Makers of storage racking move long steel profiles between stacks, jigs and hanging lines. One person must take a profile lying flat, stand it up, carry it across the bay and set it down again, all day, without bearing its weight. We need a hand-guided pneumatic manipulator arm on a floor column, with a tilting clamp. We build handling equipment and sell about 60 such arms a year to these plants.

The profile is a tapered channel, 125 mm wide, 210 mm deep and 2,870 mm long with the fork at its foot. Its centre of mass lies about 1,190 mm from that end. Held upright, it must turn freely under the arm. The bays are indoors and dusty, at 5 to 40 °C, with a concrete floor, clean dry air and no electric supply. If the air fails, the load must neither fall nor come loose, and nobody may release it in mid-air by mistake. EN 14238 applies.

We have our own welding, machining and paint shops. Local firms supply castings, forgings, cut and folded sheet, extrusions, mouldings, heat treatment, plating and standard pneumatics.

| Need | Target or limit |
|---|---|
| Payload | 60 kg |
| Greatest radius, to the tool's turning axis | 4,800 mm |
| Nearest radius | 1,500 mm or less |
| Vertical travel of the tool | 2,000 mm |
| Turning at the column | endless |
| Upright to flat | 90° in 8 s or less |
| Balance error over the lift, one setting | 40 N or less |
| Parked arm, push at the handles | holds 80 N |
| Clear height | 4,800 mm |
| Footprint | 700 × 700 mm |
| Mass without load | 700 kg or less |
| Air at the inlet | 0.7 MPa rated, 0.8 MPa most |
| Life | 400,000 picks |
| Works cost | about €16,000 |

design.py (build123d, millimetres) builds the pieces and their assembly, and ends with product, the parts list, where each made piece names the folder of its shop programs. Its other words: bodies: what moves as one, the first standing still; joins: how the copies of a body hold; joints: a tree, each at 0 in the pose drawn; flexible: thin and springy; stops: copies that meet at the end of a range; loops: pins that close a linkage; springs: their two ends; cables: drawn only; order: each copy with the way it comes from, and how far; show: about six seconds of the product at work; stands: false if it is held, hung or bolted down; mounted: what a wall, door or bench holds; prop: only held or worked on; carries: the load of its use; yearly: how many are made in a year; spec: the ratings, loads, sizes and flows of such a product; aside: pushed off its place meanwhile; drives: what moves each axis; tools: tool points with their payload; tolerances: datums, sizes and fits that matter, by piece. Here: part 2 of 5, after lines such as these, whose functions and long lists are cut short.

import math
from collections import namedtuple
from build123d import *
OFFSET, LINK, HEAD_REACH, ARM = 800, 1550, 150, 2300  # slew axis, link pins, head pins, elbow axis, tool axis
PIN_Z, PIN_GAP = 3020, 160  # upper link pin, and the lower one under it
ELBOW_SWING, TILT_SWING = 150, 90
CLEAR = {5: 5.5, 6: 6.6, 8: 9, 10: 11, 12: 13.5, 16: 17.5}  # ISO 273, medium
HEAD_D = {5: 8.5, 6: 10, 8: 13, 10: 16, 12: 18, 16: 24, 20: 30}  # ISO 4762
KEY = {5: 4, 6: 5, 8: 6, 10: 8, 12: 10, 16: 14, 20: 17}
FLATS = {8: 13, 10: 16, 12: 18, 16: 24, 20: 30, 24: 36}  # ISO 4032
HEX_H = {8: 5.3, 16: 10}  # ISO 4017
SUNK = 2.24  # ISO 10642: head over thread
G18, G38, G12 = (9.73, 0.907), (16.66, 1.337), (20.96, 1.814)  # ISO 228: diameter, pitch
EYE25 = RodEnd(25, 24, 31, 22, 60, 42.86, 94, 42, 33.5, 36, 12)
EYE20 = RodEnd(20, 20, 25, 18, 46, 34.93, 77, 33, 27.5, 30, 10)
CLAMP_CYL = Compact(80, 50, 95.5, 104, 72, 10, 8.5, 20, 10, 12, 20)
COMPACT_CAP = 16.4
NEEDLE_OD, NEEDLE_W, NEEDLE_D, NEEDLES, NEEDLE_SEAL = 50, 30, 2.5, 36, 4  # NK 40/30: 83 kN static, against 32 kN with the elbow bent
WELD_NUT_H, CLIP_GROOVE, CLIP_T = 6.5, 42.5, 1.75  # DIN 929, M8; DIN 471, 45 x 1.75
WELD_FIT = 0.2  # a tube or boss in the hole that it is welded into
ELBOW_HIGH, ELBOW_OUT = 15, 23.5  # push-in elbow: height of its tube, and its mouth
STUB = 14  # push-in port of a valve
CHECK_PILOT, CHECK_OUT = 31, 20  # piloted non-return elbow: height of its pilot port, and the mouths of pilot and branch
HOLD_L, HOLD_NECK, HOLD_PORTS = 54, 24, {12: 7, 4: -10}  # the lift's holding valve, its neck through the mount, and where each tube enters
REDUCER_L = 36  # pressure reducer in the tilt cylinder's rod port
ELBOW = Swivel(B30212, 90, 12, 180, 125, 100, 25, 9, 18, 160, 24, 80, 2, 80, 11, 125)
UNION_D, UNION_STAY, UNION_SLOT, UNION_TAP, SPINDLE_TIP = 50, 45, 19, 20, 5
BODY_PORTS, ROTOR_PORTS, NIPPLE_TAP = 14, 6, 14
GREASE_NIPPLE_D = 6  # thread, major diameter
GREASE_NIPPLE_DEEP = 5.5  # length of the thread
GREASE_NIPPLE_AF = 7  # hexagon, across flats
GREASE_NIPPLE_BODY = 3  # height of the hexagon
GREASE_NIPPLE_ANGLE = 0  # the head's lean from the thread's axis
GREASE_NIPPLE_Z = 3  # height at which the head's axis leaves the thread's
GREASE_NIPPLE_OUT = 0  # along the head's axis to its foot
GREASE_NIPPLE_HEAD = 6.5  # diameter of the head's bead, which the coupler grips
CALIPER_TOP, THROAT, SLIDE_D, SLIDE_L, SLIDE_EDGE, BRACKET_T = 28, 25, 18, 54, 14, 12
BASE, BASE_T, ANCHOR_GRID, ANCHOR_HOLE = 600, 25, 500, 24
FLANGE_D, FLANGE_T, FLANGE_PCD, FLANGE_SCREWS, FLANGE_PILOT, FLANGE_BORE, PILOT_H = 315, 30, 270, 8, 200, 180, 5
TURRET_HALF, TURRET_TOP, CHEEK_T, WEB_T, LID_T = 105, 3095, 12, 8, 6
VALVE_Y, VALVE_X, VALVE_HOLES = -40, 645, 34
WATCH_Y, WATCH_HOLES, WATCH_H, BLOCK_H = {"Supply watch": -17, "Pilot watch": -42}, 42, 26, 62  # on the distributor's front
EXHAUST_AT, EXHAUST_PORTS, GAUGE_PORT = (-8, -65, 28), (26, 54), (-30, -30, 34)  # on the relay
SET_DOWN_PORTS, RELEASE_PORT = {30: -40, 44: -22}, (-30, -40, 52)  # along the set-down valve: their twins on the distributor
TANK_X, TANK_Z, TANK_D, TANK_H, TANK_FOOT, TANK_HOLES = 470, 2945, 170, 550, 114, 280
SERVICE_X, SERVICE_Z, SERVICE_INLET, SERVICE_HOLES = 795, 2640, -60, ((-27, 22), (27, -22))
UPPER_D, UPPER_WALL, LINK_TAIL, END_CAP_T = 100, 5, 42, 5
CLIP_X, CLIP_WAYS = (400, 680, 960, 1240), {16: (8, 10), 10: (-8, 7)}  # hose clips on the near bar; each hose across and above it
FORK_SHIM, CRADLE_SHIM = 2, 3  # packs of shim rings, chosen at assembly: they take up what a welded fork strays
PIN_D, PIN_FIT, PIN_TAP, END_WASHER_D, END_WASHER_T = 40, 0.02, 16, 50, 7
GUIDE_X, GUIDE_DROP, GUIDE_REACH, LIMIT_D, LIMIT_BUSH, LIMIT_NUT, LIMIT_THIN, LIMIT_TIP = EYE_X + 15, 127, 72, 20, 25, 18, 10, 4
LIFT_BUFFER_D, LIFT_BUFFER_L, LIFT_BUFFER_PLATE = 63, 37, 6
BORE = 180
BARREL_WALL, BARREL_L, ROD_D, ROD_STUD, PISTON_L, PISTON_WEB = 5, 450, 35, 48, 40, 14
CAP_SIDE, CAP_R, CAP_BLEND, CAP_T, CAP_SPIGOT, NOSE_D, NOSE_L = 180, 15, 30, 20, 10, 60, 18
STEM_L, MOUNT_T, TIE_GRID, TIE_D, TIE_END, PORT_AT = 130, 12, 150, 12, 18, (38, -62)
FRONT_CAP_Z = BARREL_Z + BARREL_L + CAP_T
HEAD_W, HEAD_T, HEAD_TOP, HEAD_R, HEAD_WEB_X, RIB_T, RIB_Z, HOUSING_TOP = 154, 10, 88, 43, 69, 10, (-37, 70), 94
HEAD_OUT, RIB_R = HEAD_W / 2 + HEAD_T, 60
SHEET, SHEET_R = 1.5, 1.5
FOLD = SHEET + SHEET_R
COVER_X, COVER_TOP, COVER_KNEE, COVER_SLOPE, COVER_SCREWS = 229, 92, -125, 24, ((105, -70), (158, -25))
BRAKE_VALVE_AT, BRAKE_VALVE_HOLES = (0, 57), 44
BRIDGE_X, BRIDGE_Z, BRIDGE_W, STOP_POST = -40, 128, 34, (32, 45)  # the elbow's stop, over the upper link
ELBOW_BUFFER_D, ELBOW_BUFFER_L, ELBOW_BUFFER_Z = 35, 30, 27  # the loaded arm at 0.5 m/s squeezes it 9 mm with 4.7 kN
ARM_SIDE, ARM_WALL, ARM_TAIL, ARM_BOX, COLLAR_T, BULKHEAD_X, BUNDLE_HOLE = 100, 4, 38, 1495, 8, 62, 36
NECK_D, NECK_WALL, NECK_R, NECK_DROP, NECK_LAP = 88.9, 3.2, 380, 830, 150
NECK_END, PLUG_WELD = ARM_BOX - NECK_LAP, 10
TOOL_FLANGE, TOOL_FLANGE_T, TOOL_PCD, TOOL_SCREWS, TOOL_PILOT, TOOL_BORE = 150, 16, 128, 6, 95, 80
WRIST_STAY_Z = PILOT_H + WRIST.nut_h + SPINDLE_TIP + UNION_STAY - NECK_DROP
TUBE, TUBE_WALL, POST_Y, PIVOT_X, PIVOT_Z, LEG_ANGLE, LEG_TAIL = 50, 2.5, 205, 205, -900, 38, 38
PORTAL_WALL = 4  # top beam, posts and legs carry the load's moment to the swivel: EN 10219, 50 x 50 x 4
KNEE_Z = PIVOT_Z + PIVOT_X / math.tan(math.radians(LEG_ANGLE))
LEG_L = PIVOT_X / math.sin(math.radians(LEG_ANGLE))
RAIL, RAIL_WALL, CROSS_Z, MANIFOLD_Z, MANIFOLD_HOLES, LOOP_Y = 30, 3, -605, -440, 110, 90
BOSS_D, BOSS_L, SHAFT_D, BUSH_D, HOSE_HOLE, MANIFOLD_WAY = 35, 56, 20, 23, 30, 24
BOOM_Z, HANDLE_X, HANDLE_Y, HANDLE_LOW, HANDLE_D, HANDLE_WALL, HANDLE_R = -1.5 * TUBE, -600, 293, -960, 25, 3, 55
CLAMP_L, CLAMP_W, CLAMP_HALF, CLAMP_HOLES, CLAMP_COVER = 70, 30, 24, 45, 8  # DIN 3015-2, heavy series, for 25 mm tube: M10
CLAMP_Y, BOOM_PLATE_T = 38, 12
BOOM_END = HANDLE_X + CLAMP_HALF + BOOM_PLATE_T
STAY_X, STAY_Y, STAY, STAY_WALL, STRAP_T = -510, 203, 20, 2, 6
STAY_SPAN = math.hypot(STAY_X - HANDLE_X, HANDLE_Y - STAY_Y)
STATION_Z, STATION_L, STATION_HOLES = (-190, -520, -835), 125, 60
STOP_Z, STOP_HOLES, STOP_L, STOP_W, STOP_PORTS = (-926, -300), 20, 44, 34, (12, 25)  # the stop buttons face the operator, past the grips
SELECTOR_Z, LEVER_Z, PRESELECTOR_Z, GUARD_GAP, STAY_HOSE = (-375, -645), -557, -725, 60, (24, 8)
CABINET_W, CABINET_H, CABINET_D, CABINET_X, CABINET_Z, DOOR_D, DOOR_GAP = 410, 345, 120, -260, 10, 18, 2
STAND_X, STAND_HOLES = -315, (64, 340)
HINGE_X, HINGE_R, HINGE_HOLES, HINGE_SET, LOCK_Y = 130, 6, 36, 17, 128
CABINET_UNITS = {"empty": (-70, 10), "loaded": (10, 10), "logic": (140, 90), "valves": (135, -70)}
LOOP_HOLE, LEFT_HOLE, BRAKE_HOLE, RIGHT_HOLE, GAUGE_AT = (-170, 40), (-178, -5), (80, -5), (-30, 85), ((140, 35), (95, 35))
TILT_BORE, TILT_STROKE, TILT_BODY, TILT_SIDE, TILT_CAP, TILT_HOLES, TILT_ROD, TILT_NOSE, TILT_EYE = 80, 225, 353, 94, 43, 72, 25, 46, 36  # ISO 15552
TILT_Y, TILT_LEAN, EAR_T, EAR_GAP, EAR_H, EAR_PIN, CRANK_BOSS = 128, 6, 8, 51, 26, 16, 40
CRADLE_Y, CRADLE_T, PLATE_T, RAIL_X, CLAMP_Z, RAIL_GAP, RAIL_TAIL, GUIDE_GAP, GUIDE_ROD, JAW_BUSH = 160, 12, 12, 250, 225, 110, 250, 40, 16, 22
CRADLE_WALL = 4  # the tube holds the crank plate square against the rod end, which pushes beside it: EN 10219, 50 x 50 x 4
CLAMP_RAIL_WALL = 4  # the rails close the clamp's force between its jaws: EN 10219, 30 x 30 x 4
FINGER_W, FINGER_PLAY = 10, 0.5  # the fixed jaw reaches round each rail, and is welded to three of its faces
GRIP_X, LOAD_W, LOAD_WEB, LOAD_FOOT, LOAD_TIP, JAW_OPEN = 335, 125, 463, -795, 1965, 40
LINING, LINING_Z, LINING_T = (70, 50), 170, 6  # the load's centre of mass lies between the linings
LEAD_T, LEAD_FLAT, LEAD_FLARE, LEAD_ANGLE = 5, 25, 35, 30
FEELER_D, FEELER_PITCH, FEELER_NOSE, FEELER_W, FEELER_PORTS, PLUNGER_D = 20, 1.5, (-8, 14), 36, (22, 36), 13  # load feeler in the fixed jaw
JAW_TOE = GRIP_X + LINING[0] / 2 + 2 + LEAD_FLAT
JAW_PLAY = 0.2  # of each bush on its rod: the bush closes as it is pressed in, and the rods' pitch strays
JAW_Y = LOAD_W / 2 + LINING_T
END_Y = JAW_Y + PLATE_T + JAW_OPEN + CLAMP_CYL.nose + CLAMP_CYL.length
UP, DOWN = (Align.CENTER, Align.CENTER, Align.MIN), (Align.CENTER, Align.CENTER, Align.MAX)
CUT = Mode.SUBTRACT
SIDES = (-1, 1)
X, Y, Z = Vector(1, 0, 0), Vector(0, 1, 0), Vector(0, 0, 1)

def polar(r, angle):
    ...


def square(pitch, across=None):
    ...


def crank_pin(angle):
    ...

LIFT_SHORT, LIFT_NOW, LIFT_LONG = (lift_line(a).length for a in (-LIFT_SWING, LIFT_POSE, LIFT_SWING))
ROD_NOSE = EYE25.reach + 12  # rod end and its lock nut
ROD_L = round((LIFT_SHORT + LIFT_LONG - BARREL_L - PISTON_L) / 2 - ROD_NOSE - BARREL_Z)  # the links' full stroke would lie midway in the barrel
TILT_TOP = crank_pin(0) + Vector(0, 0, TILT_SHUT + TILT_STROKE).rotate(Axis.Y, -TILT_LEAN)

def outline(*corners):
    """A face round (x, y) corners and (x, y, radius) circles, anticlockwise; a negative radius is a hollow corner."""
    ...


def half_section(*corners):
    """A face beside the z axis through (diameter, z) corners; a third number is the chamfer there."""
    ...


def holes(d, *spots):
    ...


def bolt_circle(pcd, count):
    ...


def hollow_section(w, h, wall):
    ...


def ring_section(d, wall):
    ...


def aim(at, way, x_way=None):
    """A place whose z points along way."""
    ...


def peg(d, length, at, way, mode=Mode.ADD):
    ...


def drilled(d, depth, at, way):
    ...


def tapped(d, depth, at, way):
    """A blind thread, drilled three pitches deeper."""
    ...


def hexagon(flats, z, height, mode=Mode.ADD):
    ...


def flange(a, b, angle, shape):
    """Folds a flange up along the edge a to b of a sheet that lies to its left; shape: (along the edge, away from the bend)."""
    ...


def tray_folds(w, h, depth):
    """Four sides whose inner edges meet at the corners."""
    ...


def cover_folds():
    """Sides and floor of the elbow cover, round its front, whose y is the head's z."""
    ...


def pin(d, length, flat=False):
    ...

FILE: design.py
def make_piston():
    """z = 0 is the rod's shoulder."""
    d = BORE - 1
    with BuildPart() as piston:
        revolve(half_section((20, 0, 1), (20, -PISTON_WEB), (55, -PISTON_WEB), (55, -PISTON_L, 1), (d, -PISTON_L, 1),
                             (d, -35), (BORE - 14, -35), (BORE - 14, -27), (d, -27),  # seal groove
                             (d, -21), (BORE - 3, -21), (BORE - 3, -6), (d, -6), (d, 0, 1)))  # guide band groove
    return piston.part


def make_piston_rod():
    with BuildPart() as rod:
        revolve(half_section((0, -PISTON_L), (20, -PISTON_L, 1.2), (20, 3 - PISTON_WEB), (19.95, 3 - PISTON_WEB),
                             (19.95, -7.4), (17.1, -7.4), (17.1, -5), (19.95, -5), (19.95, 0), (ROD_D, 0, 1),  # O-ring groove
                             (ROD_D, ROD_L, 2), (EYE25.thread, ROD_L), (EYE25.thread, ROD_L + ROD_STUD, 1.5), (0, ROD_L + ROD_STUD)))
    return rod.part


def make_tie_rod():
    with BuildPart() as rod:
        Cylinder(TIE_D / 2, FRONT_CAP_Z - STEM_L + 2 * TIE_END, align=UP)
        chamfer(rod.edges().filter_by(GeomType.CIRCLE), 1)
    return rod.part


# ---- Elbow head ----
def make_head_plate():
    front, back = BRIDGE_X + BRIDGE_W / 2, BRIDGE_X - BRIDGE_W / 2
    with BuildPart() as plate:
        with BuildSketch():
            add(outline((0, -PIN_GAP, HEAD_R), (HEAD_REACH + 10, -40, 15), (HEAD_REACH + 25, HEAD_TOP),
                        (-2, HEAD_TOP), (front, BRIDGE_Z), (back, BRIDGE_Z), (-HEAD_R, HEAD_TOP - 15)))
            holes(PIN_D, (0, 0), (0, -PIN_GAP))
            holes(6, *COVER_SCREWS, *[(BRAKE_VALVE_AT[0] + side * BRAKE_VALVE_HOLES / 2, BRAKE_VALVE_AT[1]) for side in SIDES])
        extrude(amount=HEAD_T)
    return plate.part


def make_head_web():
    with BuildPart() as web:
        with BuildSketch():
            Rectangle(HEAD_W, 2 * HEAD_TOP - 10)
        extrude(amount=WEB_T)
    return web.part


def make_head_rib():
    back, half = HEAD_WEB_X + WEB_T - HEAD_REACH, HEAD_W / 2
    with BuildPart() as rib:
        with BuildSketch():
            add(outline((back, -half), (15, RIB_R - half, RIB_R), (15, half - RIB_R, RIB_R), (back, half)))
            holes(ELBOW.od + WELD_FIT, (0, 0))
        extrude(amount=RIB_T)
    return rib.part


def make_stop_bridge():
    with BuildPart() as bridge:
        with BuildSketch():
            RectangleRounded(BRIDGE_W, 2 * HEAD_OUT, 2)
        extrude(amount=BRACKET_T)
    return bridge.part


def buffer_seat(side):
    """A flank of the stop post, which faces the second arm at one end of its swing; from the middle of the post's foot."""
    normal = Vector(polar(1, side * (ELBOW_SWING - 90)))
    across = ((HEAD_REACH - BRIDGE_X) * normal.X - ARM_SIDE / 2 - ELBOW_BUFFER_L) / normal.Y
    return Plane((0, across, ELBOW_BUFFER_Z), z_dir=normal)


def make_stop_post():
    with BuildPart() as wedge:
        Box(STOP_POST[0], HEAD_W, STOP_POST[1], align=UP)
        for seat in map(buffer_seat, SIDES):
            split(bisect_by=seat, keep=Keep.BOTTOM)
            tapped(8, 12, seat.origin, -seat.z_dir)
    return wedge.part


def make_elbow_cover():
    half = HEAD_OUT - SHEET_R
    with BuildPart() as cover:
        extrude(outline((-half, COVER_KNEE), (half, COVER_KNEE), (half, COVER_TOP), (-half, COVER_TOP)), SHEET)
        for fold in cover_folds():
            flange(*fold)
        for x, z in COVER_SCREWS:
            drilled(7.5, 4 * half, (-2 * half, z, COVER_X - x), X)
    return cover.part


# ---- Second arm ----
def make_second_arm():
    with BuildPart() as arm:
        with BuildSketch(Plane.YZ.offset(-ARM_TAIL)):
            hollow_section(ARM_SIDE, ARM_SIDE, ARM_WALL)
        extrude(amount=ARM_TAIL + ARM_BOX)
        drilled(BUNDLE_HOLE, ARM_WALL, (0, 0, -ARM_SIDE / 2), Z)  # hose way
        drilled(PLUG_WELD, ARM_SIDE, (NECK_END - WEB_T / 2, 0, -ARM_SIDE / 2), Z)  # plug welds to the gooseneck's bulkhead
    return arm.part


def make_arm_cap():
    """Stands on the hub, and ties the arm's tail down to it."""
    with BuildPart() as cap:
        with BuildSketch():
            RectangleRounded(ARM_SIDE - 4, ARM_SIDE, 8)
        extrude(amount=END_CAP_T)
    return cap.part


def make_arm_bulkhead():
    """One keeps the tube square over the hub's rim, one steadies the gooseneck's inner end"""
    side = ARM_SIDE - 2 * ARM_WALL - WELD_FIT
    with BuildPart() as bulkhead:
        with BuildSketch():
            RectangleRounded(side, side, 2 * ARM_WALL)
            holes(50, (0, 0))
        extrude(amount=WEB_T)
    return bulkhead.part


def make_arm_collar():
    with BuildPart() as collar:
        with BuildSketch():
            RectangleRounded(ARM_SIDE, ARM_SIDE, 2 * ARM_WALL)
            holes(NECK_D + WELD_FIT, (0, 0))
        extrude(amount=COLLAR_T)
    return collar.part


def neck_path():
    return [(NECK_END, 0, 0), (ARM, 0, 0), (ARM, 0, TOOL_FLANGE_T - NECK_DROP)]


def make_gooseneck():
    with BuildPart() as neck:
        with BuildLine():
            FilletPolyline(*neck_path(), radius=NECK_R)
        with BuildSketch(Plane.YZ.offset(NECK_END)):
            ring_section(NECK_D, NECK_WALL)
        sweep()
        drilled(CLEAR[8], 2 * NECK_WALL, (ARM, -NECK_D / 2, WRIST_STAY_Z), Y)  # stay of the rotary union
    return neck.part


def make_tool_flange():
    bore = TOOL_BORE
    with BuildPart() as ring:
        revolve(half_section((TOOL_PILOT, 0, 1), (TOOL_FLANGE, 0, 1), (TOOL_FLANGE, TOOL_FLANGE_T, 1), (bore, TOOL_FLANGE_T), (bore, PILOT_H + 1), (TOOL_PILOT, PILOT_H + 1)))
        with Locations(*bolt_circle(TOOL_PCD, TOOL_SCREWS)):
            Hole(CLEAR[8] / 2)
    return ring.part


# ---- Portal ----
def make_top_beam():
    reach = POST_Y + TUBE / 2
    with BuildPart() as beam:
        with BuildSketch(Plane.XZ):
            hollow_section(TUBE, TUBE, PORTAL_WALL)
        extrude(amount=reach, both=True)
        for side in SIDES:
            split(bisect_by=Plane((0, side * POST_Y, 0), z_dir=(0, side, -1)), keep=Keep.BOTTOM)
        drilled(HOSE_HOLE, TUBE, (0, 0, TUBE / 2), -Z)  # hose way
        drilled(HOSE_HOLE, PORTAL_WALL, (0, LOOP_Y, TUBE / 2), -Z)
    return beam.part


def post(side):
    """From the portal's top; side: where it stands along y."""
    with BuildPart() as tube:
        with BuildSketch():
            hollow_section(TUBE, TUBE, PORTAL_WALL)
        extrude(amount=KNEE_Z - TUBE)
        split(bisect_by=Plane((0, 0, -TUBE / 2), z_dir=(0, side, -1)))
        split(bisect_by=Plane((0, 0, KNEE_Z), z_dir=Z.rotate(Axis.Y, -LEG_ANGLE / 2)))
        if side < 0:
            drilled(MANIFOLD_WAY, PORTAL_WALL, (0, TUBE / 2, MANIFOLD_Z), -Y)  # hose way
    return tube.part


def make_left_post():
    return post(1)


def make_right_post():
    return post(-1)


def make_manifold_pad():
    """Gives the manifold's screws their length of thread"""
    with BuildPart() as pad:
        with BuildSketch():
            RectangleRounded(36, MANIFOLD_HOLES + 20, 4)
            holes(MANIFOLD_WAY, (0, 0))
            holes(6, *[(0, side * MANIFOLD_HOLES / 2) for side in SIDES])
        extrude(amount=WEB_T)
    return pad.part


def make_leg():
    """From the tilt axis up to the knee."""
    with BuildPart() as leg:
        with BuildSketch(Plane.XY.offset(-LEG_TAIL)):
            hollow_section(TUBE, TUBE, PORTAL_WALL)
        extrude(amount=LEG_TAIL + LEG_L + TUBE)
        split(bisect_by=Plane((0, 0, LEG_L), z_dir=Z.rotate(Axis.Y, LEG_ANGLE / 2)), keep=Keep.BOTTOM)
        drilled(BOSS_D, TUBE, (0, TUBE / 2, 0), -Y)
    return leg.part


def make_pivot_boss():
    with BuildPart() as boss:
        revolve(half_section((SHAFT_D, -BOSS_L / 2), (BOSS_D - WELD_FIT, -BOSS_L / 2, 1), (BOSS_D - WELD_FIT, BOSS_L / 2, 1), (SHAFT_D, BOSS_L / 2)))
    return boss.part


def square_tube(side, wall, length):
    with BuildPart() as tube:
        with BuildSketch():
            hollow_section(side, side, wall)
        extrude(amount=length)
    return tube.part


def make_cross_bar():
    return square_tube(RAIL, RAIL_WALL, 2 * POST_Y + TUBE + 40)


def make_boom():
    with BuildPart() as boom:
        with BuildSketch(Plane.YZ.offset(BOOM_END)):
            hollow_section(TUBE, TUBE, TUBE_WALL)
        extrude(amount=TUBE - BOOM_END - 10)
        for x in (0, STAND_X):
            drilled(HOSE_HOLE + 6, TUBE_WALL, (x, 0, TUBE / 2), -Z)  # hose ways
    return boom.part


def make_boom_plate():
    with BuildPart() as plate:
        with BuildSketch():
            RectangleRounded(2 * CLAMP_Y + CLAMP_W, CLAMP_L, 4)
            holes(10, *square(2 * CLAMP_Y, CLAMP_HOLES))  # DIN 3015-2
        extrude(amount=BOOM_PLATE_T)
    return plate.part


def make_cabinet_stand():
    return square_tube(TUBE, TUBE_WALL, TUBE + CABINET_Z - STRAP_T)


def make_stand_plate():
    with BuildPart() as plate:
        with BuildSketch():
            RectangleRounded(STAND_HOLES[0] + 17, STAND_HOLES[1] + 20, 8)
            holes(HOSE_HOLE, (0, 0))
            holes(6, *square(*STAND_HOLES))
            with Locations(*[(0, side * 110) for side in SIDES]):
                SlotOverall(110, 40, rotation=90, mode=CUT)
        extrude(amount=STRAP_T)
    return plate.part


def make_tilt_bracket():
    """Wraps the left post; the tilt cylinder hangs under it."""
    reach, half, x = TILT_Y - POST_Y - EAR_GAP / 2 - EAR_T - 8, (TUBE + WELD_FIT) / 2, PIVOT_X + TILT_TOP.X
    with BuildPart() as bracket:
        extrude(outline((x - 20, reach + 6, 6), (x + 22, reach + 6, 6), (x + 22, 12, 6), (half, 18), (half, -half), (-half, -half), (-half, 18), (-half - 8, 12, 6), (-half - 8, -half - 10, 6)), BRACKET_T)
    return bracket.part


def make_tilt_ear():
    with BuildPart() as ear:
        with BuildSketch():
            add(outline((0, 0, 17), (20, EAR_H), (-20, EAR_H)))
            holes(EAR_PIN, (0, 0))
        extrude(amount=EAR_T)
    return ear.part


# ---- Handles ----
def handle_path():
    return [(0, -HANDLE_Y, HANDLE_LOW), (0, -HANDLE_Y, BOOM_Z), (0, HANDLE_Y, BOOM_Z), (0, HANDLE_Y, HANDLE_LOW)]


def make_handle_bar():
    with BuildPart() as bar:
        with BuildLine():
            FilletPolyline(*handle_path(), radius=HANDLE_R)
        with BuildSketch(Plane(handle_path()[0])):
            ring_section(HANDLE_D, HANDLE_WALL)
        sweep()
    return bar.part


def make_handle_key():
    """Lies against the boom plate between the clamps, so that the bar can't turn in them"""
    back, half = CLAMP_HALF - 0.1, CLAMP_L / 2 - 5
    with BuildPart() as key:
        with BuildSketch():
            add(outline((0, 8 - half), (back, -half), (back, half), (0, half - 8)))
            holes(HANDLE_D + WELD_FIT, (0, 0))
        extrude(amount=PLATE_T)
    return key.part


def make_handle_tab():
    """From the top of a control stay to the handle bar."""
    bar = HANDLE_X + HANDLE_D / 2 - STAY_X
    with BuildPart() as tab:
        extrude(outline((0, 0, 19), (bar, 25), (bar, -25)), STRAP_T)
    return tab.part


def screw_heights(side):
    stations = STATION_Z if side < 0 else STATION_Z[::2]
    valves = (PRESELECTOR_Z,) if side < 0 else (*SELECTOR_Z, LEVER_Z)
    return [z + end * pitch / 2 for heights, pitch in ((stations, STATION_HOLES), (valves, VALVE_HOLES)) for z in heights for end in SIDES]


def stop_heights(side):
    return STOP_Z[:1] if side < 0 else STOP_Z


def control_stay(side):
    with BuildPart() as stay:
        with BuildSketch(Plane.XY.offset(HANDLE_LOW)):
            hollow_section(STAY, STAY, STAY_WALL)
        extrude(amount=BOOM_Z - STRAP_T / 2 - HANDLE_LOW)
        for z in screw_heights(side):
            drilled(CLEAR[6], STAY, (STAY / 2, 0, z), -X)
        for z in stop_heights(side):
            for end in SIDES:
                drilled(CLEAR[6], STAY, (0, STAY / 2, z + end * STOP_HOLES / 2), -Y)
    return stay.part


def make_left_stay():
    return control_stay(1)


def make_right_stay():
    return control_stay(-1)


def make_handle_strap():
    with BuildPart() as strap:
        with BuildSketch():
            add(outline((-30, 0, 14), (STAY_SPAN, 0, 16)))
            holes(CLEAR[8], (0, 0), (STAY_SPAN, 0))
        extrude(amount=STRAP_T)
    return strap.part


def make_lever_guard():
    """Notched round the left stay; keeps a knock off the lever."""
    half = (STAY + WELD_FIT) / 2
    with BuildPart() as guard:
        with BuildSketch():
            add(outline((half, -8), (38, -2, 6), (32, 195, 10), (12, 34, -10), (-8, 24), (-8, half), (half, half)))
            holes(15, STAY_HOSE)
        extrude(amount=WEB_T)
    return guard.part


# ---- Cabinet; z runs from its back to the door ----
def make_cabinet():
    with BuildPart() as box:
        with BuildSketch():
            Rectangle(CABINET_W - 2 * FOLD, CABINET_H - 2 * FOLD)
            holes(CLEAR[6], *[(x + side * VALVE_HOLES / 2, y) for x, y in CABINET_UNITS.values() for side in SIDES])
            holes(30, LOOP_HOLE)
            holes(20, LEFT_HOLE, BRAKE_HOLE)
        extrude(amount=SHEET)
        for fold in tray_folds(CABINET_W, CABINET_H, CABINET_D):
            flange(*fold)
        drilled(HOSE_HOLE, SHEET, (0, -CABINET_H / 2, CABINET_X - STAND_X), Y)
        for z, x in square(*STAND_HOLES):
            drilled(CLEAR[6], SHEET, (x, -CABINET_H / 2, CABINET_X - STAND_X + z), Y)
        for hinge, x in square(2 * HINGE_X, HINGE_HOLES):
            drilled(8.7, SHEET, (hinge + x, -CABINET_H / 2, CABINET_D + DOOR_GAP / 2 - HINGE_SET), Y)  # M6 clinch nuts
        drilled(20, SHEET, (CABINET_W / 2, *RIGHT_HOLE), -X)
        for spot in GAUGE_AT:
            drilled(10.2, SHEET, (-CABINET_W / 2, *spot), X)
    return box.part


def make_cabinet_door():
    with BuildPart() as door:
        with BuildSketch():
            Rectangle(CABINET_W - 2 * FOLD, CABINET_H - 2 * FOLD)
            holes(22.4, (0, LOCK_Y))
        extrude(amount=SHEET)
        for fold in tray_folds(CABINET_W, CABINET_H, DOOR_D):
            flange(*fold)
    return door.part


def make_lock_keeper():
    with BuildPart() as keeper:
        extrude(outline((30, 0), (-30, 0), (-15, -17, 5), (15, -17, 5)), 3)
    return keeper.part


# ---- Cradle and clamp ----
def cradle_side():
    back, reach = RAIL_X - RAIL / 2, (RAIL_GAP + RAIL) / 2 - 4
    add(outline((0, 0, 42), (back, CLAMP_Z - reach), (back, CLAMP_Z + reach), (back - 20, CLAMP_Z + reach - 10, 10)))
    add(outline((80, 70, 20), (back - 42, CLAMP_Z - 38, 14), (back - 42, CLAMP_Z + 6, 14)), mode=CUT)
    holes(BUSH_D, (0, 0))


def make_cradle_plate():
    with BuildPart() as plate:
        with BuildSketch():
            cradle_side()
        extrude(amount=CRADLE_T)
    return plate.part


def make_crank_plate():
    eye = (crank_pin(0).X, crank_pin(0).Z)
    with BuildPart() as plate:
        with BuildSketch():
            add(outline((*eye, 29), (0, 0, 34)))
            cradle_side()
            holes(CRANK_BOSS, eye)
        extrude(amount=CRADLE_T)
    return plate.part


def make_crank_boss():
    """From the crank plate's outer face to the ball of the rod end; tapped through."""
    long, d = CRADLE_Y + CRADLE_T - TILT_Y - EYE20.ball_w / 2, CRANK_BOSS - WELD_FIT
    with BuildPart() as boss:
        revolve(half_section((EYE20.bore, 0), (d, 0, 2), (d, long - 9), (28, long - 3), (28, long), (EYE20.bore, long)))
    return boss.part


def make_cradle_tube():
    return square_tube(TUBE, CRADLE_WALL, 2 * CRADLE_Y)


def make_tilt_shaft():
    return pin(SHAFT_D, 2 * (POST_Y + CRADLE_SHIM) + BOSS_L)


def make_clamp_rail():
    return square_tube(RAIL, CLAMP_RAIL_WALL, RAIL_TAIL + END_Y)


def guide_spots():
    return [(RAIL_X, side * GUIDE_GAP / 2) for side in SIDES]


def jaw_outline(room, fingers=False):
    """Two tapered arms, each with a pad for a lining; its tail passes between the rails with this much room."""
    tail, heel, back = (RAIL_GAP - RAIL) / 2 - room, RAIL_X + RAIL / 2 + room, GRIP_X - LINING[0] / 2 - 2
    near, far = LINING_Z - LINING[1] / 2, LINING_Z + LINING[1] / 2 + 2
    rim, tip = (RAIL_GAP + RAIL) / 2, RAIL_X - RAIL / 2
    root = [(tip, rim + FINGER_W), (tip, rim + FINGER_PLAY), (heel, rim + FINGER_PLAY)] if fingers else [(heel, rim)]
    arm = [(JAW_TOE - 10, 20), (GRIP_X + 22, near - 10, -10), (JAW_TOE, near), (JAW_TOE, far), (back + 8, far - 8, 8),
           (back, near - 20), *root, (heel, tail), (RAIL_X - 16, tail - 6, 6)]
    return outline(*arm, *[(x, -y, *radius) for x, y, *radius in reversed(arm)])


def make_fixed_jaw():
    with BuildPart() as jaw:
        with BuildSketch():
            add(jaw_outline(0, fingers=True))
            holes(GUIDE_ROD, *guide_spots())
            holes(FEELER_D, (GRIP_X, 0))  # M20 x 1.5
        extrude(amount=PLATE_T)
    return jaw.part


def make_moving_jaw():
    with BuildPart() as jaw:
        with BuildSketch():
            add(jaw_outline(2))
            holes(JAW_BUSH, *guide_spots())
        extrude(amount=PLATE_T)
        with Locations((GRIP_X, 0, PLATE_T)):
            CounterSinkHole(CLEAR[12] / 2, SUNK * 6, counter_sink_angle=90)
    return jaw.part


def make_clamp_end_plate():
    half = (RAIL_GAP + RAIL) / 2
    with BuildPart() as plate:
        with BuildSketch():
            add(outline((RAIL_X - 15, -half, 6), (RAIL_X + 15, -half, 6), (GRIP_X + 42, -44, 10), (GRIP_X + 42, 44, 10), (RAIL_X + 15, half, 6), (RAIL_X - 15, half, 6)))
            holes(GUIDE_ROD, *guide_spots())
            holes(CLEAR[10], *[(GRIP_X + x, y) for x, y in square(CLAMP_CYL.holes)])  # ISO 21287, bore 80
        extrude(amount=PLATE_T)
    return plate.part


def make_guide_rod():
    return pin(GUIDE_ROD, JAW_Y + END_Y + 2 * PLATE_T)


def make_jaw_bush():
    with BuildPart() as bush:
        revolve(half_section((GUIDE_ROD + JAW_PLAY, -PLATE_T), (JAW_BUSH + 0.05, -PLATE_T, 0.5), (JAW_BUSH + 0.05, 0), (28, 0), (28, 34, 1), (GUIDE_ROD + JAW_PLAY, 34)))
    return bush.part


def make_jaw_lead():
    """Flares out from a jaw's toe, and leads the load in over the lining's end; z = 0 faces the load"""
    half, knuckle = LINING[1] / 2 - 5, Axis((0, 0, 2 * LEAD_T), -Y)
    with BuildPart() as lead:
        with BuildSketch(Plane.YZ) as section:
            Rectangle(2 * half, LEAD_T, align=(Align.CENTER, Align.MIN))
        extrude(amount=-LEAD_FLAT)
        revolve(section.sketch, knuckle, LEAD_ANGLE)
        extrude(section.sketch.rotate(knuckle, LEAD_ANGLE), LEAD_FLARE)
    return lead.part


def make_jaw_lining():
    with BuildPart() as lining:
        with BuildSketch():
            RectangleRounded(*LINING, 8)
        extrude(amount=LINING_T)
    return lining.part


# ---- Bought: fasteners ----
def shank(d, length):
    revolve(half_section((0, 0), (0, -length), (d, -length, 0.6), (d, 0)))


def make_cap_screw(d, length):
    with BuildPart() as screw:
        shank(d, length)
        revolve(half_section((0, 0), (HEAD_D[d], 0), (HEAD_D[d], d, 0.09 * d), (0, d)))
        hexagon(KEY[d], 0.45 * d, d, CUT)
    return screw.part


def make_sunk_screw(d, length):
    with BuildPart() as screw:
        revolve(half_section((0, 0), (0, -length), (d, -length, 0.1 * d), (d, (1 - SUNK) * d / 2), (SUNK * d, 0)))
        hexagon(round(0.65 * d), -0.44 * d, d, CUT)
    return screw.part


def make_button_screw(length):
    with BuildPart() as screw:
        shank(6, length)
        revolve(half_section((0, 0), (10.5, 0), (10.5, 0.5), (9.5, 1.3), (7.5, 2.4), (4.6, 3.3), (0, 3.3)))
        hexagon(4, 1.2, 3, CUT)
    return screw.part


def hex_head(flats, height):
    hexagon(flats, 0, height)
    revolve(half_section((0, 0), (flats - 0.1, 0), (flats - 0.1 + height, height / 2), (flats - 0.1, height), (0, height)), mode=Mode.INTERSECT)


def make_hex_screw(d, length):
    with BuildPart() as screw:
        hex_head(FLATS[d], HEX_H[d])
        shank(d, length)
    return screw.part


def make_nut(d, height, flats=None):
    with BuildPart() as nut:
        if flats:
            hexagon(flats, 0, height)
        else:
            hex_head(FLATS[d], height)
        Hole(d / 2)
    return nut.part


def make_piston_nut():
    with BuildPart() as nut:
        hex_head(FLATS[20], 18)
        revolve(half_section((0, 18), (28.2, 18), (28.2, 24, 2.1), (0, 24)))  # nylon insert
        Hole(10)
    return nut.part


def make_clinch_nut():
    with BuildPart() as nut:
        revolve(half_section((6, -0.9), (8.7, -0.9), (8.7, 0), (11, 0), (11, 4), (6, 4)))
    return nut.part


def make_ring(bore, od, height):
    with BuildPart() as ring:
        Cylinder(od / 2, height, align=UP)
        Hole(bore / 2)
    return ring.part


def make_e_clip():
    with BuildPart() as clip:
        with BuildSketch():
            ring_section(23, 5.5)
            Rectangle(23, 10, align=(Align.MIN, Align.CENTER), mode=CUT)
        extrude(amount=1.3)
    return clip.part


def make_circlip():
    inner, lug, wide, back, gap, eye = CLIP_GROOVE / 2, 6.7, 5, 4.7, 5, 2.5
    across = (gap + wide) / 2
    with BuildPart() as ring:
        with BuildSketch() as flat:
            with Locations((0, 0.2 * back)):
                Circle(inner + 0.8 * back)
            with Locations(*[(side * across, -0.6 * inner) for side in SIDES]):
                Rectangle(wide, inner + lug, align=(Align.CENTER, Align.MAX))
            Circle(inner + lug, mode=Mode.INTERSECT)
            Circle(inner, mode=CUT)
            Rectangle(gap, inner + 2 * lug, align=(Align.CENTER, Align.MAX), mode=CUT)
            fillet(flat.vertices(), 0.15 * back)
            holes(eye, *[(side * across, -math.sqrt((inner + lug - eye) ** 2 - across ** 2)) for side in SIDES])
        extrude(amount=CLIP_T)
    return ring.part


def make_floor_anchor():
    """An M20 anchor with its washer and nut."""
    with BuildPart() as anchor:
        hex_head(FLATS[20], 18)
        Cylinder(25, 4, align=DOWN)
        peg(20, BASE_T + 32, (0, 0, -4 - BASE_T), Z)  # the stud goes on 170 into the concrete
    return anchor.part


def make_lift_buffer():
    """Polyurethane between two steel plates; its bore grips the rod."""
    d, long, plate = LIFT_BUFFER_D, LIFT_BUFFER_L, LIFT_BUFFER_PLATE
    end = [(LIMIT_D - 0.6, plate + 1), (LIMIT_D + 1, plate), (LIMIT_D + 1, 0), (d, 0), (d, plate), (d - 2, plate + 2)]
    with BuildPart() as buffer:
        revolve(half_section(*end, *[(across, long - z) for across, z in reversed(end)]))
    return buffer.part


def make_elbow_buffer():
    with BuildPart() as buffer:
        shank(8, 10)
        revolve(half_section((0, 0), (ELBOW_BUFFER_D, 0), (ELBOW_BUFFER_D, ELBOW_BUFFER_L, 2), (0, ELBOW_BUFFER_L)))
    return buffer.part


def make_grease_nipple_nipple():
    lean = math.radians(GREASE_NIPPLE_ANGLE)
    along = (math.sin(lean), 0, math.cos(lean))
    with BuildPart() as nipple:
        Cylinder(GREASE_NIPPLE_D / 2, GREASE_NIPPLE_DEEP, align=(Align.CENTER, Align.CENTER, Align.MAX))
        chamfer(nipple.edges().group_by(Axis.Z)[0], 0.6)
        with BuildSketch():
            RegularPolygon(GREASE_NIPPLE_AF / 2, 6, major_radius=False, rotation=30)  # a flat faces +x
        extrude(amount=GREASE_NIPPLE_BODY)
        with BuildSketch(Plane(origin=(0, 0, GREASE_NIPPLE_Z), x_dir=(along[2], 0, -along[0]), z_dir=(0, -1, 0))):  # half the head
            f = GREASE_NIPPLE_OUT
            Polygon((0, 0), (3, 0), (3, f), (2.45, f + 1.4), (2.45, f + 2.8), (GREASE_NIPPLE_HEAD / 2, f + 3.8), (GREASE_NIPPLE_HEAD / 2, f + 4.9), (1.6, f + 7.5), (0, f + 7.5), align=None)
        revolve(axis=Axis((0, 0, GREASE_NIPPLE_Z), along))
        with Locations(Plane(origin=(0, 0, GREASE_NIPPLE_Z), x_dir=(along[2], 0, -along[0]), z_dir=along).offset(GREASE_NIPPLE_OUT + 7.5)):
            Cylinder(1, 1, mode=Mode.SUBTRACT)
            with Locations((0, 0, -0.9)):
                Sphere(0.9)  # the ball that closes it
        with Locations((0, 0, -GREASE_NIPPLE_DEEP)):
            Cylinder(1.25, GREASE_NIPPLE_DEEP + GREASE_NIPPLE_Z, align=(Align.CENTER, Align.CENTER, Align.MIN), mode=Mode.SUBTRACT)
    return nipple.part


def make_clevis_pin():
    grip = EAR_GAP + 2 * EAR_T + 0.2
    with BuildPart() as clevis:
        revolve(half_section((0, 4), (0, -grip - 5), (15.95, -grip - 5, 1), (15.95, -grip - 1.35), (12, -grip - 1.35), (12, -grip), (15.95, -grip), (15.95, 0), (22, 0), (22, 4, 1)))
    return clevis.part


def make_locknut(s):
    with BuildPart() as nut:
        revolve(half_section((s.bearing.bore, 0), (s.nut_d, 0, 2), (s.nut_d, s.nut_h, 1), (s.bearing.bore, s.nut_h)))
        with PolarLocations(s.nut_d / 2, 4):
            Box(6, s.nut_d / 12, 3 * s.nut_h, mode=CUT)
    return nut.part


def make_plug(w, h, wall):
    with BuildPart() as plug:
        with BuildSketch():
            RectangleRounded(w, h, 2 * wall)
        extrude(amount=3)
        chamfer(plug.edges().group_by(Axis.Z)[-1], 1.5)
        with BuildSketch():
            RectangleRounded(w - 2 * wall + 0.08, h - 2 * wall + 0.08, wall + 0.04)
            Rectangle(w - 2 * wall - 5, h - 2 * wall - 5, mode=CUT)
        extrude(amount=-11)
    return plug.part


def make_square_insert():
    with BuildPart() as insert:
        with BuildSketch():
            RectangleRounded(STAY - 2 * STAY_WALL + 0.08, STAY - 2 * STAY_WALL + 0.08, STAY_WALL + 0.04)
            holes(8, (0, 0))
        extrude(amount=18)
    return insert.part


def make_bar_clamp():
    """One half of a tube clamp; the tube runs along x through the origin."""
    with BuildPart() as half:
        with Locations((0, 0, 0.5)):
            Box(CLAMP_W, CLAMP_L, CLAMP_HALF - 0.5, align=UP)
        fillet(half.edges().filter_by(Axis.Z), 4)
        drilled(HANDLE_D - 0.08, 40, (-20, 0, 0), X)
        with Locations(*[(0, side * CLAMP_HOLES / 2) for side in SIDES]):
            Hole(CLEAR[10] / 2)
    return half.part


def make_clamp_cover():
    with BuildPart() as cover:
        with BuildSketch():
            Rectangle(CLAMP_W, CLAMP_L)
            holes(CLEAR[10], *[(0, side * CLAMP_HOLES / 2) for side in SIDES])
        extrude(amount=CLAMP_COVER)
    return cover.part


def make_hose_clip():
    with BuildPart() as clip:
        with BuildSketch(Plane.YZ):
            Rectangle(18, 8, align=(Align.CENTER, Align.MIN))
            for d, spot in CLIP_WAYS.items():
                with Locations(spot):
                    Circle(d / 2 + 1.8)
                    Circle(d / 2 + 0.2, mode=CUT)
                    Rectangle(0.7 * d, d, align=(Align.CENTER, Align.MIN), mode=CUT)
        extrude(amount=10, both=True)
    return clip.part


def make_grommet(hole, bore, panel=SHEET):
    """z = 0 is the panel's outer face; the tapered inner lip is pushed through."""
    with BuildPart() as grommet:
        revolve(half_section((bore, -panel - 3), (hole - 1, -panel - 3), (hole + 2, -panel - 0.6), (hole + 2, -panel), (hole - 0.2, -panel),
                             (hole - 0.2, 0), (hole + 5, 0), (hole + 5, 2, 0.8), (bore, 2, 0.4)))
    return grommet.part


# ---- Bought: bearings and seals ----
def make_cup(b):
    slope = 2 * math.tan(math.radians(b.angle))
    with BuildPart() as cup:
        revolve(half_section((0.08 - b.apex * slope, 0), (b.od, 0, 1), (b.od, b.cup), (0.08 + (b.cup - b.apex) * slope, b.cup)))
    return cup.part


def make_cone(b):
    taper = math.radians(b.angle - b.lean)
    slope, long = 2 * math.tan(math.radians(b.lean) - taper), 0.68 * b.cone
    front, low, high = b.width - b.cone, b.width - 0.87 * b.cone, b.width - 0.19 * b.cone
    small, large = (low - b.apex) * slope + 0.6, (high - b.apex) * slope + 0.6
    with BuildPart() as cone:
        revolve(half_section((b.bore, front), (small + 0.24 * b.roller, front), (small + 0.24 * b.roller, low), (small, low), (large, high),
                             (large + 0.7 * b.roller, high), (large + 0.7 * b.roller, b.width), (b.bore, b.width, 1.2)))
        with Locations(*[Rot(0, 0, 360 * (k + 0.5) / b.count) * Pos(0, 0, b.apex) * Rot(0, b.lean, 0) * Pos(0, 0, b.slant) for k in range(b.count)]):
            Cone((b.slant - long / 2) * math.tan(taper), (b.slant + long / 2) * math.tan(taper), long)
    return cone.part


def make_lip_seal(d, od, w):
    case = [(0.93, 0), (1, 0.1), (1, 0.9), (0.93, 1), (0.72, 1), (0.72, 0.28)]
    lip = [(0.3, 0.28), (0.25, 0.42), (0.36, 0.8), (0.3, 0.95), (0.23, 0.95), (0, 0.72), (0.205, 0.28), (0.22, 0)]
    with BuildPart() as seal:
        revolve(half_section(*[(d + a * (od - d), b * w) for a, b in case], *[(d + 2 * a * w, b * w) for a, b in lip]))
    return seal.part

def make_needle_cup():
    with BuildPart() as cup:
        Cylinder(NEEDLE_OD / 2, NEEDLE_W)
        chamfer(cup.edges().filter_by(GeomType.CIRCLE), 0.4)
        Cylinder(PIN_D / 2 + NEEDLE_D, NEEDLE_W - 4, mode=CUT)
        Hole(PIN_D / 2 + 0.5)
    return cup.part


def make_needle_cage():
    middle = (PIN_D + NEEDLE_D) / 2
    with BuildPart() as cage:
        Cylinder(middle + 0.25 * NEEDLE_D, NEEDLE_W - 4.2)
        Hole(middle - 0.2 * NEEDLE_D)
        with PolarLocations(middle, NEEDLES):
            Cylinder(NEEDLE_D / 2 - 0.01, NEEDLE_W - 6)
    return cage.part


def make_flanged_bush():
    with BuildPart() as bush:
        revolve(half_section((SHAFT_D + 0.04, -10), (BUSH_D, -10, 0.4), (BUSH_D, 0), (30, 0), (30, 1.5), (SHAFT_D + 0.04, 1.5)))
    return bush.part


def make_rod_end(e):
    with BuildPart() as body:
        Cylinder(e.eye / 2, e.eye_w, rotation=(90, 0, 0))
        fillet(body.edges().filter_by(GeomType.CIRCLE), e.eye_w * 0.15)
        peg(e.neck, e.reach - e.ball / 4 - e.eye / 4, (0, 0, -e.reach), Z)
        hexagon(e.flats, -e.reach, e.hexagon)
        drilled(e.thread, e.tapped, (0, 0, -e.reach), Z)
        for side in SIDES:
            drilled(0.7 * e.ball + 0.3 * e.eye, 0.05 * e.eye_w, Y * side * e.eye_w / 2, Y * -side)
        Sphere(e.ball / 2 + 0.03, mode=CUT)
    return body.part


def make_rod_end_ball(e):
    with BuildPart() as ball:
        Sphere(e.ball / 2)
        Box(2 * e.ball, e.ball_w, 2 * e.ball, mode=Mode.INTERSECT)
        Cylinder(e.bore / 2, e.ball, rotation=(90, 0, 0), mode=CUT)
    return ball.part


def make_o_ring(bore, cord):
    with BuildPart() as ring:
        Torus((bore + cord) / 2, cord / 2)
    return ring.part


def make_piston_seal():
    with BuildPart() as seal:
        revolve(half_section((BORE - 14, 0), (BORE - 11, 0), (BORE - 7, 4), (BORE - 2.5, 0), (BORE + 0.6, 0.6), (BORE - 1.2, 7.5), (BORE - 14, 7.5)))
    return seal.part


def make_guide_band():
    with BuildPart() as band:
        with BuildSketch():
            ring_section(BORE - 0.1, 1.45)
            Rectangle(BORE, 4, align=(Align.MIN, Align.CENTER), mode=CUT)
        extrude(amount=14.8)
    return band.part


def make_bellows():
    long, folds, cuff = LIFT_NOW - ROD_NOSE - FRONT_CAP_Z - NOSE_L + 10, 14, 16
    step = (long - 2 * cuff - 4) / (2 * folds)
    wide, narrow = NOSE_D - 1.4, ROD_D - 0.9  # the cuffs are stretched on
    inside = [(wide, 0), (wide, cuff + 2), *[(75 if k % 2 else 42, cuff + 2 + k * step) for k in range(1, 2 * folds)], (narrow, long - cuff), (narrow, long)]
    with BuildPart() as bellows:
        revolve(half_section(*inside, *[(d + 3.4, z) for d, z in reversed(inside)]))
    return bellows.part


# ---- Bought: cylinders ----
def make_compact_body(c):
    with BuildPart() as body:
        for z, side, height in ((0, c.side, COMPACT_CAP), (COMPACT_CAP, c.side - 1, c.length - 2 * COMPACT_CAP), (c.length - COMPACT_CAP, c.side, COMPACT_CAP)):
            with BuildSketch(Plane.XY.offset(z)):
                RectangleRounded(side, side, 0.1 * c.side)
                holes(c.through, *square(c.holes))
            extrude(amount=height)
        for spot in square(c.holes):
            drilled(c.screw, 2 * c.screw, spot, Z)
        for z in (COMPACT_CAP / 2, c.length - COMPACT_CAP / 2):
            drilled(G18[0], 7.5, (c.side / 2, 0, z), -X)
        drilled(c.bore, c.length - 2 * COMPACT_CAP, (0, 0, COMPACT_CAP), Z)
        drilled(c.rod + 0.2, COMPACT_CAP, (0, 0, c.length), -Z)
    return body.part


def make_compact_rod(c):
    with BuildPart() as rod:
        peg(c.bore - 0.2, c.length - 2 * COMPACT_CAP - c.stroke, (0, 0, COMPACT_CAP), Z)
        peg(c.rod, c.length + c.nose - COMPACT_CAP, (0, 0, COMPACT_CAP), Z)
        drilled(c.tap, c.deep, (0, 0, c.length + c.nose), -Z)
    return rod.part


def make_tilt_body():
    """z = 0 is the rear face; the ports face -y."""
    with BuildPart() as body:
        with Locations((0, 0, TILT_CAP / 2), (0, 0, TILT_BODY - TILT_CAP / 2)):
            Box(TILT_SIDE, TILT_SIDE, TILT_CAP)
        fillet(body.edges().filter_by(Axis.Z), 0.1 * TILT_SIDE)
        with BuildSketch(Plane.XY.offset(TILT_CAP)):
            RectangleRounded(TILT_SIDE - 3, TILT_SIDE - 3, 11)
            with PolarLocations(TILT_SIDE / 2 - 1.5, 4):
                Rectangle(6, 5.2, mode=CUT)  # sensor slots
            holes(TILT_BORE, (0, 0))
        extrude(amount=TILT_BODY - 2 * TILT_CAP)
        peg(45, 34, (0, 0, TILT_BODY), Z)
        peg(45, 4, (0, 0, 0), -Z)
        drilled(TILT_ROD + 0.2, 2 * TILT_CAP, (0, 0, TILT_BODY - TILT_CAP), Z)
        for spot in square(TILT_HOLES):
            drilled(10, 16, spot, Z)
            drilled(10, 16, (*spot, TILT_BODY), -Z)
        for z in (TILT_CAP / 2, TILT_BODY - TILT_CAP / 2):
            drilled(G38[0], 10, (0, -TILT_SIDE / 2, z), Y)
    return body.part


def make_tilt_rod():
    with BuildPart() as rod:
        peg(TILT_BORE - 0.2, TILT_BODY - 2 * TILT_CAP - TILT_STROKE, (0, 0, TILT_CAP), Z)
        peg(TILT_ROD, TILT_BODY - TILT_CAP + TILT_NOSE, (0, 0, TILT_CAP), Z)
        peg(EYE20.thread, 40, (0, 0, TILT_BODY + TILT_NOSE), Z)
    return rod.part


def make_swivel_flange():
    """ISO 15552 MP4; its eye is the origin."""
    with BuildPart() as eye:
        with BuildSketch(Plane.XY.offset(TILT_EYE)):
            RectangleRounded(TILT_SIDE, TILT_SIDE, 0.1 * TILT_SIDE)
        extrude(amount=-14)
        with BuildSketch(Plane.XZ):
            add(outline((0, 0, 16), (16, TILT_EYE - 14), (-16, TILT_EYE - 14)))
            holes(EAR_PIN + 0.03, (0, 0))
        extrude(amount=25, both=True)
        with Locations(*[aim((*spot, TILT_EYE - 14), -Z) for spot in square(TILT_HOLES)]):
            CounterBoreHole(CLEAR[10] / 2, 9, 3)
        drilled(45.2, 4.5, (0, 0, TILT_EYE), -Z)
    return eye.part


# ---- Bought: air supply and controls; z = 0 is the face that a unit is mounted by ----
def port(tube, at, way):
    peg(tube + 7, STUB, at, way)
    drilled(tube + 0.4, STUB - 2, Vector(at) + way * STUB, -way)


def valve_block(w, h, deep, pitch=VALVE_HOLES):
    """A valve's body, with two M6 threads in its back."""
    block = Solid.make_box(w, h, deep, Plane((-w / 2, -h / 2, 0)))
    add(block.chamfer(2, None, block.edges().filter_by(Axis.Z)))
    for side in SIDES:
        drilled(6, 12, (side * pitch / 2, 0, 0), Z)


def make_elbow_fitting(thread, tube):
    with BuildPart() as fitting:
        peg(thread[0], 6, (0, 0, 0), -Z)
        hexagon(round(thread[0]) + 3, 0, 5)
        peg(tube + 4, ELBOW_HIGH + tube / 2 + 4, (0, 0, 0), Z)
        peg(tube + 6, ELBOW_OUT, (0, 0, ELBOW_HIGH), X)
        drilled(tube + 0.4, ELBOW_OUT - 2, (ELBOW_OUT, 0, ELBOW_HIGH), -X)
        drilled(tube - 1, ELBOW_HIGH + 7, (0, 0, -6), Z)
    return fitting.part


def make_check_elbow(thread):
    """A non-return valve with a throttle. A branch of its inlet pilots its twin in the cylinder's other port."""
    d, top = round(thread[0]) + 5, CHECK_PILOT + 8
    with BuildPart() as valve:
        peg(thread[0], 6, (0, 0, 0), -Z)
        hexagon(d - 2, 0, 5)
        peg(d, top - 5, (0, 0, 5), Z)
        peg(8, 8, (0, 0, top), Z)  # throttle screw
        peg(14, ELBOW_OUT, (0, 0, ELBOW_HIGH), X)
        drilled(8.4, ELBOW_OUT - 2, (ELBOW_OUT, 0, ELBOW_HIGH), -X)
        for z in (ELBOW_HIGH, CHECK_PILOT):
            peg(10, CHECK_OUT, (0, 0, z), -X)
            drilled(4.4, 12, (-CHECK_OUT, 0, z), X)
        drilled(7, ELBOW_HIGH + 7, (0, 0, -6), Z)
    return valve.part


def make_tilt_reducer():
    with BuildPart() as reducer:
        peg(G38[0], 6, (0, 0, 0), -Z)
        hexagon(22, 0, 8)
        peg(28, REDUCER_L - 8, (0, 0, 8), Z)
        peg(20, 36, (0, 0, 20), X)  # spring bonnet and its setting screw
        peg(8, 46, (0, 0, 20), X)
        drilled(G38[0], 8, (0, 0, REDUCER_L), -Z)
        Hole(3.5)
    return reducer.part


def make_holding_valve():
    with BuildPart() as valve:
        peg(G12[0], 12, (0, 0, 0), -Z)
        peg(26, HOLD_NECK, (0, 0, 0), Z)
        hexagon(36, HOLD_NECK, HOLD_L - HOLD_NECK)
        for tube, x in HOLD_PORTS.items():
            port(tube, (x, 0, HOLD_L), Z)
        drilled(12, HOLD_L - 6, (0, 0, -12), Z)
        drilled(24, 16, (0, 0, HOLD_L - 22), Z)  # room of the poppet, which stands open
        drilled(9, STUB, (HOLD_PORTS[12], 0, HOLD_L - 8), Z)
    return valve.part


def make_silencer(thread):
    d = thread[0]
    with BuildPart() as silencer:
        peg(d, 6, (0, 0, 0), -Z)
        hexagon(round(d) + 3, 0, 4)
        revolve(half_section((0, 4), (d, 4), (0.7 * d, 4 + d), (0, 4 + d)))
    return silencer.part


def make_exhaust_throttle():
    with BuildPart() as throttle:
        add(make_silencer(G38))
        peg(6, 32, (0, 0, 0), Z)  # needle and its lock nut
        hexagon(10, 20, 4)
    return throttle.part


def make_inlet_valve():
    with BuildPart() as valve:
        peg(G12[0], 12, (0, 0, 0), -Z)
        peg(17, 12 + STUB, (0, 0, 0), -Z)
        drilled(12.4, STUB, (0, 0, -12), -Z)
        hexagon(27, 0, 14)
        peg(33, 36, (0, 0, 14), Z)
        hexagon(27, 50, 14)
        peg(24, 60, (0, 0, 64), Z)  # quick coupling
        peg(12, 32, (0, 0, 32), X)
        with Locations((32, 0, 68)):
            Box(4, 18, 95)  # lever
        Hole(5)
    return valve.part


def make_union_rotor(s, long, lines):
    with BuildPart() as rotor:
        peg(s.bore + 2, 16, (0, 0, 0), -Z)
        hexagon(32, 0, 8)
        peg(26, long - 22, (0, 0, 0), Z)
        peg(32, 12, (0, 0, 15), Z)  # its bearing
        for tube, angle in lines:
            drilled(tube + 0.4, STUB, (*polar(ROTOR_PORTS, angle), -16), Z)
    return rotor.part


def make_union_body(long, lines):
    roof = long - 21.9
    with BuildPart() as body:
        revolve(half_section((26.1, 9), (UNION_D, 9, 2), (UNION_D, long, 1), (0, long), (0, roof), (26.1, roof), (26.1, 27.05), (32.1, 27.05), (32.1, 14.95), (26.1, 14.95)))
        with Locations((UNION_D / 2, 0, UNION_STAY)):
            Box(UNION_D - 2 * UNION_SLOT, 10.5, 24, mode=CUT)  # slot for the stay screw
        for tube, angle in lines:
            port(tube, (*polar(BODY_PORTS, angle), long), Z)
    return body.part


def make_air_tank():
    with BuildPart() as tank:
        Cylinder(TANK_D / 2, TANK_H - 16)
        fillet(tank.edges().filter_by(GeomType.CIRCLE), 55)
        for side in SIDES:
            peg(34, 10, (0, 0, side * TANK_H / 2), Z * -side)
        with Locations(*[(0, 0, side * (TANK_H / 2 - 80)) for side in SIDES]):
            Torus(TANK_D / 2 - 3, 5)  # seams of the dished ends
        with Locations((TANK_D / 2 - 2, 0, 0)):
            Box(TANK_FOOT + 18 - TANK_D / 2, 6, TANK_HOLES + 40, align=(Align.MIN, Align.CENTER, Align.CENTER))
        room = Solid.make_cylinder(TANK_D / 2 - 2.5, TANK_H - 21, Plane((0, 0, 10.5 - TANK_H / 2)))
        add(room.fillet(52.5, room.edges().filter_by(GeomType.CIRCLE)), mode=CUT)
        for side in SIDES:
            drilled(G12[0], 14, (0, 0, side * TANK_H / 2), Z * -side)
            drilled(CLEAR[8], 6, (TANK_FOOT, -3, side * TANK_HOLES / 2), Y)
    return tank.part


def make_tank_head():
    with BuildPart() as head:
        peg(G12[0], 10, (0, 0, 0), -Z)
        hexagon(27, 0, 10)
        with Locations((0, 0, 10)):
            Box(40, 48, 30, align=UP)
        peg(20, 48, (-20, 0, 25), -X)  # safety valve
        for side in SIDES:
            port(12, (20, side * 12, 25), X)
    return head.part


def make_drain_cock():
    with BuildPart() as cock:
        peg(G12[0], 10, (0, 0, 0), -Z)
        hexagon(24, 0, 8)
        peg(14, 18, (0, 0, 0), Z)
    return cock.part


def make_service_unit():
    with BuildPart() as unit:
        Box(72, 62, 70, align=UP)
        with Locations((-36, 0, 0)):
            Box(68, 56, 62, align=(Align.MAX, Align.CENTER, Align.MIN))  # shut-off valve
        peg(36, 16, (-70, 0, 62), Z)
        peg(30, 55, (-70, -28, 36), -Y)  # its silencer
        peg(52, 85, (0, -31, 40), -Y)  # bowl
        peg(36, 100, (0, -31, 40), -Y)
        peg(12, 114, (0, -31, 40), -Y)
        peg(46, 22, (0, 31, 44), Y)  # bonnet and knob
        peg(36, 66, (0, 31, 44), Y)
        peg(40, 16, (0, 0, 70), Z)  # gauge
        drilled(35, 2, (0, 0, 86), -Z)
        peg(24, 38, (36, 0, 40), X)
        port(12, (62, -9, 40), -Y)
        port(12, (SERVICE_INLET, 0, 0), -Z)
        for spot in SERVICE_HOLES:
            drilled(CLEAR[6], 70, spot, Z)
    return unit.part


def make_regulator():
    with BuildPart() as regulator:
        valve_block(54, 50, 54)
        peg(50, 40, (0, 25, 28), Y)
        peg(14, 75, (0, 25, 28), Y)
        peg(28, 36, (0, 92, 28), Y)
        for side in SIDES:
            port(6, (side * 12, -25, 28), -Y)
        drilled(4.4, 10, (-27, 10, 40), X)  # gauge port
    return regulator.part


def make_distributor():
    with BuildPart() as block:
        valve_block(60, 110, BLOCK_H)
        for side in SIDES:
            port(6, (side * 12, 55, 28), Y)
        port(12, (-13, -55, 28), -Y)
        port(6, (14, -55, 28), -Y)
        port(16, (30, 4, 28), X)
        port(10, (30, -8, 50), X)
        port(6, (30, -40, 46), X)
        port(4, (30, -24, 26), X)
        port(10, (30, -42, 28), X)
        for y in SET_DOWN_PORTS.values():
            port(4, (-30, y, GAUGE_PORT[2]), -X)
        port(4, RELEASE_PORT, -X)
        peg(24, 34, (0, 10, BLOCK_H), Z)
        port(12, (0, 19, 84), Y)
        for y in WATCH_Y.values():
            for side in SIDES:
                drilled(6, 12, (side * WATCH_HOLES / 2, y, BLOCK_H), -Z)
    return block.part


def make_watch():
    """A pressure valve that is flanged over its ports."""
    with BuildPart() as valve:
        Box(54, 22, WATCH_H, align=UP)
        chamfer(valve.edges().filter_by(Axis.Z), 2)
        peg(18, 10, (0, 0, WATCH_H), Z)  # spring bonnet and its setting screw
        peg(6, 16, (0, 0, WATCH_H), Z)
        with Locations(*[(side * WATCH_HOLES / 2, 0) for side in SIDES]):
            Hole(CLEAR[6] / 2)
    return valve.part


def make_relay():
    with BuildPart() as relay:
        valve_block(60, 130, 56)
        peg(56, 22, (0, 15, 56), Z)  # pilot dome
        drilled(G12[0], 12, EXHAUST_AT, Y)
        drilled(G18[0], 8, GAUGE_PORT, X)
        port(12, (-13, 65, 28), Y)
        port(6, (14, 65, 28), Y)
        port(12, (30, -48, 30), X)
    return relay.part


def make_exhaust_valve():
    with BuildPart() as valve:
        peg(G12[0], 10, (0, 0, 0), -Z)
        hexagon(27, 0, 8)
        with Locations((0, 0, 8)):
            Box(36, 36, 64, align=UP)
        for z in EXHAUST_PORTS:
            drilled(G38[0], 8, (18, 0, z), -X)
        port(4, (0, -18, EXHAUST_PORTS[1]), -Y)
    return valve.part


def make_set_down_valve():
    with BuildPart() as valve:
        peg(G18[0], 6, (0, 0, 0), -Z)
        hexagon(14, 0, 5)
        peg(24, 47, (0, 0, 5), Z)
        peg(18, 8, (0, 0, 52), Z)  # setting knob
        for z in SET_DOWN_PORTS:
            port(4, (10, 0, z), X)
    return valve.part
